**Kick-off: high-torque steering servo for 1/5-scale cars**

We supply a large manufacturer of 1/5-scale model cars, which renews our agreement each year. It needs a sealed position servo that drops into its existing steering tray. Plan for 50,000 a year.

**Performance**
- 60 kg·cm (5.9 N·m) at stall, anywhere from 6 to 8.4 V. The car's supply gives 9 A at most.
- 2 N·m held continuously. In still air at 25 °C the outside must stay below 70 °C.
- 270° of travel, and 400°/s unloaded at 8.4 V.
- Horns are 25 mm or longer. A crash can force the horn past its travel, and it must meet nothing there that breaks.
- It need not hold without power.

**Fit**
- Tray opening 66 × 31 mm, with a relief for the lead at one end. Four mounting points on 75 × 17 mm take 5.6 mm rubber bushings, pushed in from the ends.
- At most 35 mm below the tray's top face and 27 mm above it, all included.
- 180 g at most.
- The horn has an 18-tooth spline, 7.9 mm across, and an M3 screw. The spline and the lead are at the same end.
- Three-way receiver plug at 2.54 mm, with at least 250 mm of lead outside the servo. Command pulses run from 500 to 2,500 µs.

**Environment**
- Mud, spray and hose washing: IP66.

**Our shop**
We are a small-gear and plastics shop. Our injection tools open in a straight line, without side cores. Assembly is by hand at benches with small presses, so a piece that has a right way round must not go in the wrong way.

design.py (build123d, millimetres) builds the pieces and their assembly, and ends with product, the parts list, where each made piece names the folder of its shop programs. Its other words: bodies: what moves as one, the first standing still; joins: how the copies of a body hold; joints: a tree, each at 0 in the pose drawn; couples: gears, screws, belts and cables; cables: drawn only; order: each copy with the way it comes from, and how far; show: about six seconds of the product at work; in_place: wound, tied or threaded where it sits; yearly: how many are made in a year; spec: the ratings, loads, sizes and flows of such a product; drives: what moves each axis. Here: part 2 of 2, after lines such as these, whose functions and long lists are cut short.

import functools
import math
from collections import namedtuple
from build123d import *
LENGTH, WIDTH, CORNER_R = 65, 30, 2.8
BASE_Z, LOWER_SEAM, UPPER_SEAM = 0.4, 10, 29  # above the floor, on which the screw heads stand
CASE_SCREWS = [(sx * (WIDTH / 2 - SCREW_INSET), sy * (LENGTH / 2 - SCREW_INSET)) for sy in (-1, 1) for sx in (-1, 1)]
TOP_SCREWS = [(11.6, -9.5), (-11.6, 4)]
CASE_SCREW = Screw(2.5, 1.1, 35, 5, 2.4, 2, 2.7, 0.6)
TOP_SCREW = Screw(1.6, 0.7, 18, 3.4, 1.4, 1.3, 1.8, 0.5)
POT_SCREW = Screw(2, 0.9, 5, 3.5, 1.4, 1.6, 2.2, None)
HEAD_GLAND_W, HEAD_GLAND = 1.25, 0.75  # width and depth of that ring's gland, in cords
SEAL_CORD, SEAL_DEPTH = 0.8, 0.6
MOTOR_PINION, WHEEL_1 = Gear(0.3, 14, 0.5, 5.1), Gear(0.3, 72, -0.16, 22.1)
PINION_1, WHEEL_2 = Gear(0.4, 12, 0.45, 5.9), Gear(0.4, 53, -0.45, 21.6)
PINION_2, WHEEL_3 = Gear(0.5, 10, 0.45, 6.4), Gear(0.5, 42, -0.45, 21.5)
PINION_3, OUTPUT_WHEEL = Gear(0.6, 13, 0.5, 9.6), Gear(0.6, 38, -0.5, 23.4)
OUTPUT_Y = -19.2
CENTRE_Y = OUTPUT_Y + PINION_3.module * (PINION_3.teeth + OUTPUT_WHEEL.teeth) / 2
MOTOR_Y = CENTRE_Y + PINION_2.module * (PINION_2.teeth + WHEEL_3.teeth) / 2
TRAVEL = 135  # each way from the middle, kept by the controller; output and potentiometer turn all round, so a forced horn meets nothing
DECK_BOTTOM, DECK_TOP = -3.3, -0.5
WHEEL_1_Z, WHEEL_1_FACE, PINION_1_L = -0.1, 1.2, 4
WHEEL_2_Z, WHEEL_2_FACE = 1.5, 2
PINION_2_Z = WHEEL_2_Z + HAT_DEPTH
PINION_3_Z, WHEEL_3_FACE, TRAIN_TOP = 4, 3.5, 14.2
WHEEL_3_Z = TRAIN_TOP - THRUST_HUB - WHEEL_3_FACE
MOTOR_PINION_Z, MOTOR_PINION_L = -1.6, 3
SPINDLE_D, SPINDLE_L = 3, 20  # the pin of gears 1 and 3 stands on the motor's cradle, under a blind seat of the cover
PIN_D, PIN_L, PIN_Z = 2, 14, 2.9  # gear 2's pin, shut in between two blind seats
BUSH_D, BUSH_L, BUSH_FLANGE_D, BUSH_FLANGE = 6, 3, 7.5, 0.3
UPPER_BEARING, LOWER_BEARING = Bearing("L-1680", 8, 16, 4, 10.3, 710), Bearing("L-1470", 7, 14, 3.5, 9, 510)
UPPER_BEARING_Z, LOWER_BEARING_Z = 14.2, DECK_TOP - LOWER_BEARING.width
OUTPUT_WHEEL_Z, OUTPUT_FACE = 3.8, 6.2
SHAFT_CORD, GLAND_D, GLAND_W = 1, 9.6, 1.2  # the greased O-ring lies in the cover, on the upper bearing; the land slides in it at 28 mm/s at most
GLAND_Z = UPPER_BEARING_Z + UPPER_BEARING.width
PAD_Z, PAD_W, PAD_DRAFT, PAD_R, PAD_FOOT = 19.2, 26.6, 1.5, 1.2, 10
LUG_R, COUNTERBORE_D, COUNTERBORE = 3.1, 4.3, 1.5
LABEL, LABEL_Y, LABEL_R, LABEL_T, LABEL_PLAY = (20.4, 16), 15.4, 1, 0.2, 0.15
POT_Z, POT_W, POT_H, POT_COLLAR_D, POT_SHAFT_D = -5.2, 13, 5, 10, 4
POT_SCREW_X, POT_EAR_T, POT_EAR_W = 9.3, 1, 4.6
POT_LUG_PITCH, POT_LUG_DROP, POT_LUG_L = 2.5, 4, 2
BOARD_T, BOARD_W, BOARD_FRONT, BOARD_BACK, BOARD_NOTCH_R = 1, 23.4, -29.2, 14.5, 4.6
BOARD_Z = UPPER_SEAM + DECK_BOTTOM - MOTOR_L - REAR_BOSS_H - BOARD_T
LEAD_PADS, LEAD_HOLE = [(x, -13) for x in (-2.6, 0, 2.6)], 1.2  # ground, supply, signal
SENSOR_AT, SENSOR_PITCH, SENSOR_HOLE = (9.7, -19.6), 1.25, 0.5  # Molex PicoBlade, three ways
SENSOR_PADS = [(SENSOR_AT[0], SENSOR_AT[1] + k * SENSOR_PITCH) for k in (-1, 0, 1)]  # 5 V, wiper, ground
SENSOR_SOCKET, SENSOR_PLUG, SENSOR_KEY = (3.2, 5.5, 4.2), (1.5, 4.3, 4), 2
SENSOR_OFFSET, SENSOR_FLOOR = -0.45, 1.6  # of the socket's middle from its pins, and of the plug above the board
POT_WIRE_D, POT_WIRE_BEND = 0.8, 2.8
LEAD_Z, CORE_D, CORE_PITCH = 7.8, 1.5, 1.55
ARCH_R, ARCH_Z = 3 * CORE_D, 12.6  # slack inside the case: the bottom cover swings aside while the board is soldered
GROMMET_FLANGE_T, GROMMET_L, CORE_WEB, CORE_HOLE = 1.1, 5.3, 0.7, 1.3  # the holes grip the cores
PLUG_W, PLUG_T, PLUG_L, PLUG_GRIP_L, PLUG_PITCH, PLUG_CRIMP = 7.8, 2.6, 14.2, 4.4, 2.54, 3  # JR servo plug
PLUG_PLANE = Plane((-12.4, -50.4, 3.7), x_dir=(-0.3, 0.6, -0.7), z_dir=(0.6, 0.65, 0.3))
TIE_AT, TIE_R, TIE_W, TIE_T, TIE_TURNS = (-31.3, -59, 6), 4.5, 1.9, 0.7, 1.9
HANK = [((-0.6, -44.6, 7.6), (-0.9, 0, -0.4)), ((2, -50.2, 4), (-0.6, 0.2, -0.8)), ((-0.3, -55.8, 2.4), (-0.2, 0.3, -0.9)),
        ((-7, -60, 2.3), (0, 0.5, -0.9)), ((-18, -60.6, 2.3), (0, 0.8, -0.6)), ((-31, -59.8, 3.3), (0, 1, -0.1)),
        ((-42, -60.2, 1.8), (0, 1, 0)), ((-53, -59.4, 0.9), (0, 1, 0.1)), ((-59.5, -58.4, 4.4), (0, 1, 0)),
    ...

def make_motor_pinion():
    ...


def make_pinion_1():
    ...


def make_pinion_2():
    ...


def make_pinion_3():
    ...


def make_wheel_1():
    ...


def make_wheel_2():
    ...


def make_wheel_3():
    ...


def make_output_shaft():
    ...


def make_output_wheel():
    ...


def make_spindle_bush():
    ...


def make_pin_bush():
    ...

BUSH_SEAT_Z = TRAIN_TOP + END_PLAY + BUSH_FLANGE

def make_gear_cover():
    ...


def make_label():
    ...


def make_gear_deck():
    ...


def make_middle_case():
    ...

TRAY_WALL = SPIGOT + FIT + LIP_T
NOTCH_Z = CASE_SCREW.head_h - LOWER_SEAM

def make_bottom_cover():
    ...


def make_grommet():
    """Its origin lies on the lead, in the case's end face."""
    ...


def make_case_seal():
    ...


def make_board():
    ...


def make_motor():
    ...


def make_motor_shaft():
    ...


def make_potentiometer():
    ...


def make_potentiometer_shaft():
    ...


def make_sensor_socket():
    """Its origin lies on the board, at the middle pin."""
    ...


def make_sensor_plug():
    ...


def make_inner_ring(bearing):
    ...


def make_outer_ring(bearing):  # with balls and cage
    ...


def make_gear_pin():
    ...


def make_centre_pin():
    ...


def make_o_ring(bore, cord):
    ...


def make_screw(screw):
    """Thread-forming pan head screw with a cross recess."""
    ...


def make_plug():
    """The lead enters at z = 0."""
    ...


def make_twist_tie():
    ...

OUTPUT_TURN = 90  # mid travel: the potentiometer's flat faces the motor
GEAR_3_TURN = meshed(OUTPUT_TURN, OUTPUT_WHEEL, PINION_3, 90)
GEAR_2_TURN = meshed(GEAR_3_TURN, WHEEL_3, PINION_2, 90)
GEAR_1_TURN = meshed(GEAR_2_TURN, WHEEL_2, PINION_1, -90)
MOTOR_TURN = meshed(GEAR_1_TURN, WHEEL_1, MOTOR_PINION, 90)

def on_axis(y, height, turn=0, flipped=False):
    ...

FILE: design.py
def lead_core(side):
    """From its hole in the board over an arch, and through grommet and hank into the plug; side: 1 brown, 0 red, -1 orange."""
    x, (pad_x, pad_y) = -side * CORE_PITCH, LEAD_PADS[1 - side]
    middle = [Vector(0, -LENGTH / 2 - GROMMET_L, LEAD_Z), *[Vector(p) for p, _ in HANK], PLUG_PLANE.origin]
    way = [((pad_x, pad_y, BOARD_Z + BOARD_T), (0, 0, 1)), ((x, pad_y, ARCH_Z), (0, 0, 1)), ((x, pad_y - ARCH_R, ARCH_Z + ARCH_R), (0, -1, 0)),
           ((x, pad_y - 2 * ARCH_R, ARCH_Z), (0, 0, -1)), ((x, pad_y - 3 * ARCH_R, LEAD_Z), (0, -1, 0)),
           ((x, -LENGTH / 2 + TRAY_WALL + GROMMET_FLANGE_T, LEAD_Z), (0, -1, 0)), ((x, middle[0].Y, LEAD_Z), (0, -1, 0))]
    for before, here, after, (_, brown) in zip(middle, middle[1:], middle[2:], HANK):
        along = ((here - before).normalized() + (after - here).normalized()).normalized()
        across = (Vector(brown) - along * along.dot(Vector(brown))).normalized()
        way.append((here + across * side * CORE_PITCH, along))
    way += [(PLUG_PLANE.from_local_coords((side * PLUG_PITCH, 0, deep)), PLUG_PLANE.z_dir) for deep in (1, PLUG_CRIMP)]
    return [["case", [round(v, 2) for v in p], [round(v, 2) for v in d]] for p, d in way]


def pot_wire(k):
    """From its lug round a loop and down into the plug; drawn straight, the loop lets the plug hang out below the middle case."""
    lug = Vector((1 - k) * POT_LUG_PITCH, OUTPUT_Y + POT_W / 2 + POT_LUG_L, UPPER_SEAM + POT_Z - POT_LUG_DROP)
    end = Vector(*SENSOR_PADS[k], BOARD_Z + BOARD_T + SENSOR_FLOOR + SENSOR_PLUG[2])
    bend = POT_WIRE_BEND + (2 - k) * SENSOR_PITCH
    back = Vector(end.X, lug.Y - 1, end.Z + bend)
    way = [(lug, (0, 1, 0)), ((lug + back) / 2 + (0, 5, 0), (back - lug).normalized()), (back, (0, -1, 0)), (end + (0, bend, bend), (0, -1, 0)), (end, (0, 0, -1))]
    return [["case", [round(v, 2) for v in p], [round(v, 2) for v in d]] for p, d in way]


if __name__ == "__main__":
    seal, bush = make_case_seal(), make_spindle_bush()
    case_ring, top_ring = make_o_ring(CASE_SCREW.d, CASE_SCREW.cord), make_o_ring(TOP_SCREW.d, TOP_SCREW.cord)
    case_screw, top_screw, pot_screw = map(make_screw, (CASE_SCREW, TOP_SCREW, POT_SCREW))
    assembly = Compound(children=[
        Location((0, 0, LOWER_SEAM)) * make_middle_case(),  # Middle case-1
        Location((0, 0, UPPER_SEAM)) * make_gear_cover(),  # Gear cover-1
        Location((0, 0, UPPER_SEAM)) * make_gear_deck(),  # Gear deck-1
        Location((0, 0, LOWER_SEAM)) * make_bottom_cover(),  # Bottom cover-1
        on_axis(LABEL_Y, PAD_Z - LABEL_T) * make_label(),  # Label-1
        Location((0, 0, UPPER_SEAM - SEAL_DEPTH / 2)) * seal,  # Case seal-1
        Location((0, 0, LOWER_SEAM - SEAL_DEPTH / 2)) * seal,  # Case seal-2
        on_axis(OUTPUT_Y, LOWER_BEARING_Z, OUTPUT_TURN) * make_output_shaft(),  # Output shaft-1
        on_axis(OUTPUT_Y, OUTPUT_WHEEL_Z, OUTPUT_TURN) * make_output_wheel(),  # Output wheel-1
        on_axis(OUTPUT_Y, UPPER_BEARING_Z) * make_inner_ring(UPPER_BEARING),  # Upper bearing inner ring-1
        on_axis(OUTPUT_Y, UPPER_BEARING_Z) * make_outer_ring(UPPER_BEARING),  # Upper bearing outer ring-1
        on_axis(OUTPUT_Y, LOWER_BEARING_Z) * make_inner_ring(LOWER_BEARING),  # Lower bearing inner ring-1
        on_axis(OUTPUT_Y, LOWER_BEARING_Z) * make_outer_ring(LOWER_BEARING),  # Lower bearing outer ring-1
        on_axis(OUTPUT_Y, GLAND_Z + GLAND_W / 2) * make_o_ring(UPPER_BEARING.bore, SHAFT_CORD),  # Shaft O-ring-1
        on_axis(CENTRE_Y, PINION_3_Z, GEAR_3_TURN) * make_pinion_3(),  # Pinion 3-1
        on_axis(CENTRE_Y, WHEEL_3_Z, GEAR_3_TURN) * make_wheel_3(),  # Wheel 3-1
        on_axis(MOTOR_Y, PINION_2_Z, GEAR_2_TURN) * make_pinion_2(),  # Pinion 2-1
        on_axis(MOTOR_Y, WHEEL_2_Z, GEAR_2_TURN) * make_wheel_2(),  # Wheel 2-1
        on_axis(CENTRE_Y, WHEEL_1_Z, GEAR_1_TURN) * make_pinion_1(),  # Pinion 1-1
        on_axis(CENTRE_Y, WHEEL_1_Z, GEAR_1_TURN) * make_wheel_1(),  # Wheel 1-1
        on_axis(MOTOR_Y, PIN_Z) * make_gear_pin(),  # Gear pin-1
        on_axis(CENTRE_Y, DECK_BOTTOM) * make_centre_pin(),  # Centre pin-1
        on_axis(CENTRE_Y, DECK_TOP + BUSH_FLANGE, flipped=True) * bush,  # Spindle bush-1
        on_axis(CENTRE_Y, BUSH_SEAT_Z - BUSH_FLANGE) * bush,  # Spindle bush-2
        on_axis(MOTOR_Y, BUSH_SEAT_Z - BUSH_FLANGE) * make_pin_bush(),  # Pin bush-1
        on_axis(MOTOR_Y, DECK_BOTTOM) * make_motor(),  # Motor-1
        on_axis(MOTOR_Y, DECK_BOTTOM) * make_motor_shaft(),  # Motor shaft-1
        on_axis(MOTOR_Y, MOTOR_PINION_Z, MOTOR_TURN) * make_motor_pinion(),  # Motor pinion-1
        on_axis(OUTPUT_Y, POT_Z) * make_potentiometer(),  # Potentiometer-1
        on_axis(OUTPUT_Y, POT_Z, OUTPUT_TURN) * make_potentiometer_shaft(),  # Potentiometer shaft-1
        Location((0, 0, BOARD_Z)) * make_board(),  # Board-1
        Location((*SENSOR_AT, BOARD_Z + BOARD_T)) * make_sensor_socket(),  # Sensor socket-1
        Location((*SENSOR_AT, BOARD_Z + BOARD_T + SENSOR_FLOOR)) * make_sensor_plug(),  # Sensor plug-1
        Location((0, -LENGTH / 2, LEAD_Z)) * make_grommet(),  # Grommet-1
        PLUG_PLANE.location * make_plug(),  # Plug-1
        Location(TIE_AT, (0, 90, 200)) * make_twist_tie(),  # Twist tie-1
        *[Location((x, y, LOWER_SEAM + NOTCH_Z), (180, 0, 0)) * case_screw for x, y in CASE_SCREWS],  # Case screw
        *[Location((x, y, LOWER_SEAM + NOTCH_Z + HEAD_GLAND * CASE_SCREW.cord / 2)) * case_ring for x, y in CASE_SCREWS],  # Case screw O-ring
        *[Location((x, y, UPPER_SEAM + PAD_Z - COUNTERBORE), (0, 0, 30)) * top_screw for x, y in TOP_SCREWS],  # Top screw
        *[Location((x, y, UPPER_SEAM + PAD_Z - COUNTERBORE - HEAD_GLAND * TOP_SCREW.cord / 2)) * top_ring for x, y in TOP_SCREWS],  # Top screw O-ring
        *[Location((x, OUTPUT_Y, UPPER_SEAM + POT_Z - POT_EAR_T), (180, 0, 0)) * pot_screw for x in (-POT_SCREW_X, POT_SCREW_X)],  # Potentiometer screw
    ])


def made(folder, material, finish):
    return {"folder": folder, "material": material, "finish": finish}


def bought(name, material, finish, grams):
    return {"bought": name, "material": material, "finish": finish, "grams": grams}


def bought_screw(screw):
    return {"bought": f"thread-forming pan head screw for plastics {screw.d} x {screw.length}, head {screw.head_d} x {screw.head_h}, nickel plated", "material": "steel", "finish": "nickel",
            "threads": [{"male": True, "d": screw.d, "pitch": -screw.pitch, "from": [0, 0, 0], "to": [0, 0, -screw.length]}]}


def hinge(name, y, **more):
    return {"name": name, "type": "hinge", "on": "case", "moves": name, "at": [0, y, UPPER_SEAM], "axis": [0, 0, 1], **more}


def copies(name, count):
    return [f"{name}-{k + 1}" for k in range(count)]


def put(names, way, travel=30):
    return {"put": [names] if isinstance(names, str) else names, "from": way, "travel": travel}


UP, DOWN = [0, 0, 1], [0, 0, -1]
NYLON, STAINLESS, BLACK = "PA6-GF30", "stainless steel 420", "#26272a plastic"
MOTOR = ("brushed DC motor 24.4 x 21, three poles, neodymium magnets, knurled shaft, 8.4 V, takes 21 W at rated load, 18600 rpm unloaded, "
         "0.8 ohm, 0.030 N m at 7.5 A, only one 2 mm hole in its front, on the positive tab's side")
POT = "servo potentiometer 13 mm, 5k linear, 330 degree track, turns endlessly, D-shaft"
UPPER, LOWER = [f"ball bearing NMB {b.name}, {b.bore} x {b.outside} x {b.width}, open, greased, static rating {b.static_newtons} N" for b in (UPPER_BEARING, LOWER_BEARING)]
DOWEL = "hardened dowel pin {} m6 x {}, bearing steel 60 HRC, ISO 8734"

product = {
    "name": "Digital servo, 60 kg cm",
    "yearly": 50000,
    "pieces": {
        "Middle case": made("middle_case", "aluminium 6063-T6", "#b01e46 anodised aluminium"),
        "Gear cover": made("gear_cover", NYLON, BLACK),
        "Gear deck": made("gear_deck", NYLON, BLACK),
        "Bottom cover": made("bottom_cover", NYLON, BLACK),
        "Label": made("label", "PET", "#e0503c plastic"),
        "Case seal": made("case_seal", "rubber NBR", "black rubber"),
        "Grommet": made("grommet", "rubber NBR", "black rubber"),
        "Output shaft": made("output_shaft", STAINLESS, "stainless steel"),
        "Output wheel": made("output_wheel", STAINLESS, "stainless steel"),
        "Pinion 3": made("pinion_3", STAINLESS, "stainless steel"),
        "Wheel 3": made("wheel_3", STAINLESS, "stainless steel"),
        "Pinion 2": made("pinion_2", STAINLESS, "stainless steel"),
        "Wheel 2": made("wheel_2", STAINLESS, "stainless steel"),
        "Pinion 1": made("pinion_1", STAINLESS, "stainless steel"),
        "Wheel 1": made("wheel_1", STAINLESS, "stainless steel"),
        "Motor pinion": made("motor_pinion", "brass C360", "brass"),
        "Spindle bush": made("spindle_bush", "brass C360", "brass"),
        "Pin bush": made("pin_bush", "brass C360", "brass"),
        "Board": made("board", "FR4", "red plastic"),
        "Motor": bought(MOTOR, "steel", "zinc steel", 39),
        "Motor shaft": bought(MOTOR, "steel", "steel", 0.7),
        "Potentiometer": bought(POT, "PBT", "#2b6b4a plastic", 1.6),
        "Potentiometer shaft": bought(POT, "brass", "brass", 0.6),
        "Upper bearing inner ring": bought(UPPER, "bearing steel", "steel", 0.9),
        "Upper bearing outer ring": bought(UPPER, "bearing steel", "steel", 2.3),
        "Lower bearing inner ring": bought(LOWER, "bearing steel", "steel", 0.6),
        "Lower bearing outer ring": bought(LOWER, "bearing steel", "steel", 1.5),
        "Gear pin": bought(DOWEL.format(PIN_D, PIN_L), "hardened steel", "steel", 0.35),
        "Centre pin": bought(DOWEL.format(SPINDLE_D, SPINDLE_L), "hardened steel", "steel", 1.1),
        "Sensor socket": bought("Molex PicoBlade header 53047-0310, three ways at 1.25 mm, keyed", "PA6", "white plastic", 0.08),
        "Sensor plug": bought("Molex PicoBlade plug 51021-0300, three crimped contacts, keyed", "PA6", "white plastic", 0.05),
        "Shaft O-ring": {"bought": f"ORING {UPPER_BEARING.bore}x{SHAFT_CORD}", "material": "rubber NBR"},
        "Case screw O-ring": {"bought": f"ORING {CASE_SCREW.d}x{CASE_SCREW.cord}", "material": "rubber NBR"},
        "Top screw O-ring": {"bought": f"ORING {TOP_SCREW.d}x{TOP_SCREW.cord}", "material": "rubber NBR"},
        "Case screw": bought_screw(CASE_SCREW),
        "Top screw": bought_screw(TOP_SCREW),
        "Potentiometer screw": bought_screw(POT_SCREW),
        "Plug": bought("JR servo plug, 8.4 V DC supply and signal, three crimped contacts at 2.54 mm", "PA6", BLACK, 0.5),
        "Twist tie": bought("twist tie, plastic-coated wire, 55 long", "PVC", "white plastic", 0.2),
    },
    "bodies": {
        "case": ["Middle case-1"],
        # The inner rings are a slip fit on the shaft, whose shoulders lie between them
        "output": ["Output shaft-1", "Output wheel-1", "Upper bearing inner ring-1", "Lower bearing inner ring-1", "Potentiometer shaft-1"],
        "gear 3": ["Pinion 3-1", "Wheel 3-1"],
        "gear 2": ["Pinion 2-1", "Wheel 2-1"],
        "gear 1": ["Pinion 1-1", "Wheel 1-1"],
        "rotor": ["Motor shaft-1", "Motor pinion-1"],
    },
    "joins": [
        *[[f"Pinion {k}-1", f"Wheel {k}-1", "press"] for k in (1, 2, 3)],  # tight over the stub teeth's tips; their flanks carry the torque
        ["Motor pinion-1", "Motor shaft-1", "press"],
        ["Output shaft-1", "Output wheel-1", "press"],
        ["Gear pin-1", "Gear deck-1", "press"],
        ["Spindle bush-1", "Gear deck-1", "press"],
        ["Spindle bush-2", "Gear cover-1", "press"],
        ["Pin bush-1", "Gear cover-1", "press"],
        ["Lower bearing outer ring-1", "Gear deck-1", "press"],
        ["Upper bearing outer ring-1", "Gear cover-1", "press"],
        ["Motor-1", "Middle case-1", "glue"],
        ["Board-1", "Motor-1", "solder"],
        ["Sensor socket-1", "Board-1", "solder"],
        ["Sensor plug-1", "Sensor socket-1", "press"],
        ["Label-1", "Gear cover-1", "glue"],
    ],
    "joints": [hinge("output", OUTPUT_Y, range=[-TRAVEL, TRAVEL]), hinge("gear 3", CENTRE_Y), hinge("gear 2", MOTOR_Y), hinge("gear 1", CENTRE_Y), hinge("rotor", MOTOR_Y)],
    "couples": [
        {"follows": "gear 3", "drive": "output", "ratio": -OUTPUT_WHEEL.teeth / PINION_3.teeth, "between": ["Pinion 3-1", "Output wheel-1"]},
        {"follows": "gear 2", "drive": "gear 3", "ratio": -WHEEL_3.teeth / PINION_2.teeth, "between": ["Pinion 2-1", "Wheel 3-1"]},
        {"follows": "gear 1", "drive": "gear 2", "ratio": -WHEEL_2.teeth / PINION_1.teeth, "between": ["Pinion 1-1", "Wheel 2-1"]},
        {"follows": "rotor", "drive": "gear 1", "ratio": -WHEEL_1.teeth / MOTOR_PINION.teeth, "between": ["Motor pinion-1", "Wheel 1-1"]},
    ],
    # The greased train passes 78%: four meshes and the three gears' bores, all at a friction of 0.1. The motor gives 0.0042 N m an ampere beyond 0.3 A.
    # Stall: at the board's limit of 7.5 A, 0.030 N m x 279 x 0.78 = 6.6 N m from 6.6 V up; at 6 V, 0.88 ohm of motor, bridge and lead pass 6.8 A, for 5.9 N m.
    # Speed: 18600 rpm / 279 gives 400 degrees a second.
    # After 3 s of stall, or with the motor's can at 70 C (hard sweeping without a pause), the controller cuts the current to 1.5 A.
    "drives": [{"joint": "output", "by": ["Motor-1", "Motor shaft-1"], "rated": 2, "peak": 5.9, "speed": 400, "brake": False}],
    # Supply: 6 to 8.4 V from the receiver or a battery, by the red and brown cores; at stall 5.9 A at 8.4 V, and 7.5 A at most. Cutting it stops the servo.
    # 5 V, 10 mA: from the board's regulator, for controller, potentiometer and thermistor.
    # Motor: driven and braked by the board's H-bridge (four 35 A transistors, a gate driver, a shunt in each leg), through its two tabs, which are soldered into the board.
    # While the controller starts or is in reset, two resistors hold the driver's inputs low, and the bridge brakes.
    # Thermistor: on the board under the motor's can, to an analogue input of the controller.
    # Potentiometer: three wires and a keyed plug to the board; its wiper goes to an analogue input, and if it is lost the controller brakes.
    # Command: pulses of 500 to 2500 microseconds and 2 to 5 V, by the orange core to the controller's comparator.
    # The lead is one flat cable, drawn as its three cores
    "cables": [
        *[{"d": CORE_D, "finish": f"{colour} plastic", "through": lead_core(side)} for side, colour in [(1, "#5a3028"), (0, "#e0281e"), (-1, "#ff9a20")]],
        *[{"d": POT_WIRE_D, "finish": f"{colour} plastic", "through": pot_wire(k)} for k, colour in enumerate(["red", "white", "black"])],
    ],
    # Grease: 1 g of synthetic lithium grease with MoS2, NLGI 2, for life, on both pins, in the gears' bores, on their end faces and on all teeth.
    # Silicone grease on every seal.
    "order": [
        {"put": ["Middle case-1"]},
        {"group": "deck", "steps": [
            {"put": ["Gear deck-1"]},
            put(["Spindle bush-1", "Gear pin-1"], UP),
            put(["Lower bearing outer ring-1", "Lower bearing inner ring-1"], UP),  # pressed by its outer ring
            put(["Potentiometer-1", "Potentiometer shaft-1"], DOWN),
            put(copies("Potentiometer screw", 2), DOWN)]},
        put("@deck", UP, 40),
        put("Case seal-1", UP, 40),  # into the groove between case and deck
        {"group": "motor", "steps": [{"put": ["Motor-1", "Motor shaft-1"]}, put("Motor pinion-1", UP)]},
        put("@motor", DOWN, 40),
        {"group": "gear 1", "steps": [{"put": ["Wheel 1-1"]}, put("Pinion 1-1", UP)]},
        {"put": ["@gear 1"], "path": [[-0.7, -1.2, 0], [0, 0, 30]]},  # greased, and held until its pin is in
        put("Centre pin-1", UP),  # greased
        {"group": "gear 2", "steps": [{"put": ["Wheel 2-1"]}, put("Pinion 2-1", UP)]},
        put("@gear 2", UP),  # greased
        {"group": "output", "steps": [{"put": ["Output shaft-1"]}, put("Output wheel-1", UP)]},
        put("@output", UP),  # greased, flat to flat on the potentiometer's shaft
        {"group": "gear 3", "steps": [{"put": ["Pinion 3-1"]}, put("Wheel 3-1", UP)]},
        put("@gear 3", UP, 40),  # greased
        {"group": "cover", "steps": [
            {"put": ["Gear cover-1"]},
            put(["Spindle bush-2", "Pin bush-1", "Shaft O-ring-1"], DOWN),
            put(["Upper bearing outer ring-1", "Upper bearing inner ring-1"], DOWN)]},  # pressed by its outer ring, up to the shoulder
        put("@cover", UP, 40),  # slides over shaft and pins
        put(copies("Top screw O-ring", 2), UP),
        put(copies("Top screw", 2), UP),
        # The potentiometer's plug hangs out of the case, and is pushed in before the board goes onto the pegs and the motor's tabs
        {"group": "board", "steps": [{"put": ["Board-1"]}, put("Sensor socket-1", UP), put("Sensor plug-1", UP)]},
        put("@board", DOWN),  # with a dab of heat paste on the thermistor
        # This group is made on the bench with the lead in its grommet, and the lead is soldered to the loose board; it then hangs beside the case
        {"group": "tray", "steps": [{"put": ["Bottom cover-1"]}, put("Grommet-1", UP), put("Case seal-2", UP)]},
        put("@tray", DOWN),
        put(copies("Case screw O-ring", 4), DOWN),
        put(copies("Case screw", 4), DOWN, 45),
        put("Label-1", UP),
        put("Plug-1", [-1, 0, 0]),  # it comes crimped on the lead, and goes in with the board
        {"put": ["Twist tie-1"], "in_place": "wound"},
    ],
    "show": [{"move": {"output": TRAVEL}, "seconds": 1.2}, {"move": {"output": -TRAVEL}, "seconds": 2}, {"move": {"output": 45}, "seconds": 1.2},
             {"move": {"output": -45}, "seconds": 0.8}, {"move": {"output": 0}, "seconds": 0.8}],
    "spec": {"grams": 160, "volts": 8.4, "ip": 66, "loads": [{"joint": "output", "newton_metres": 5.9}]},
}
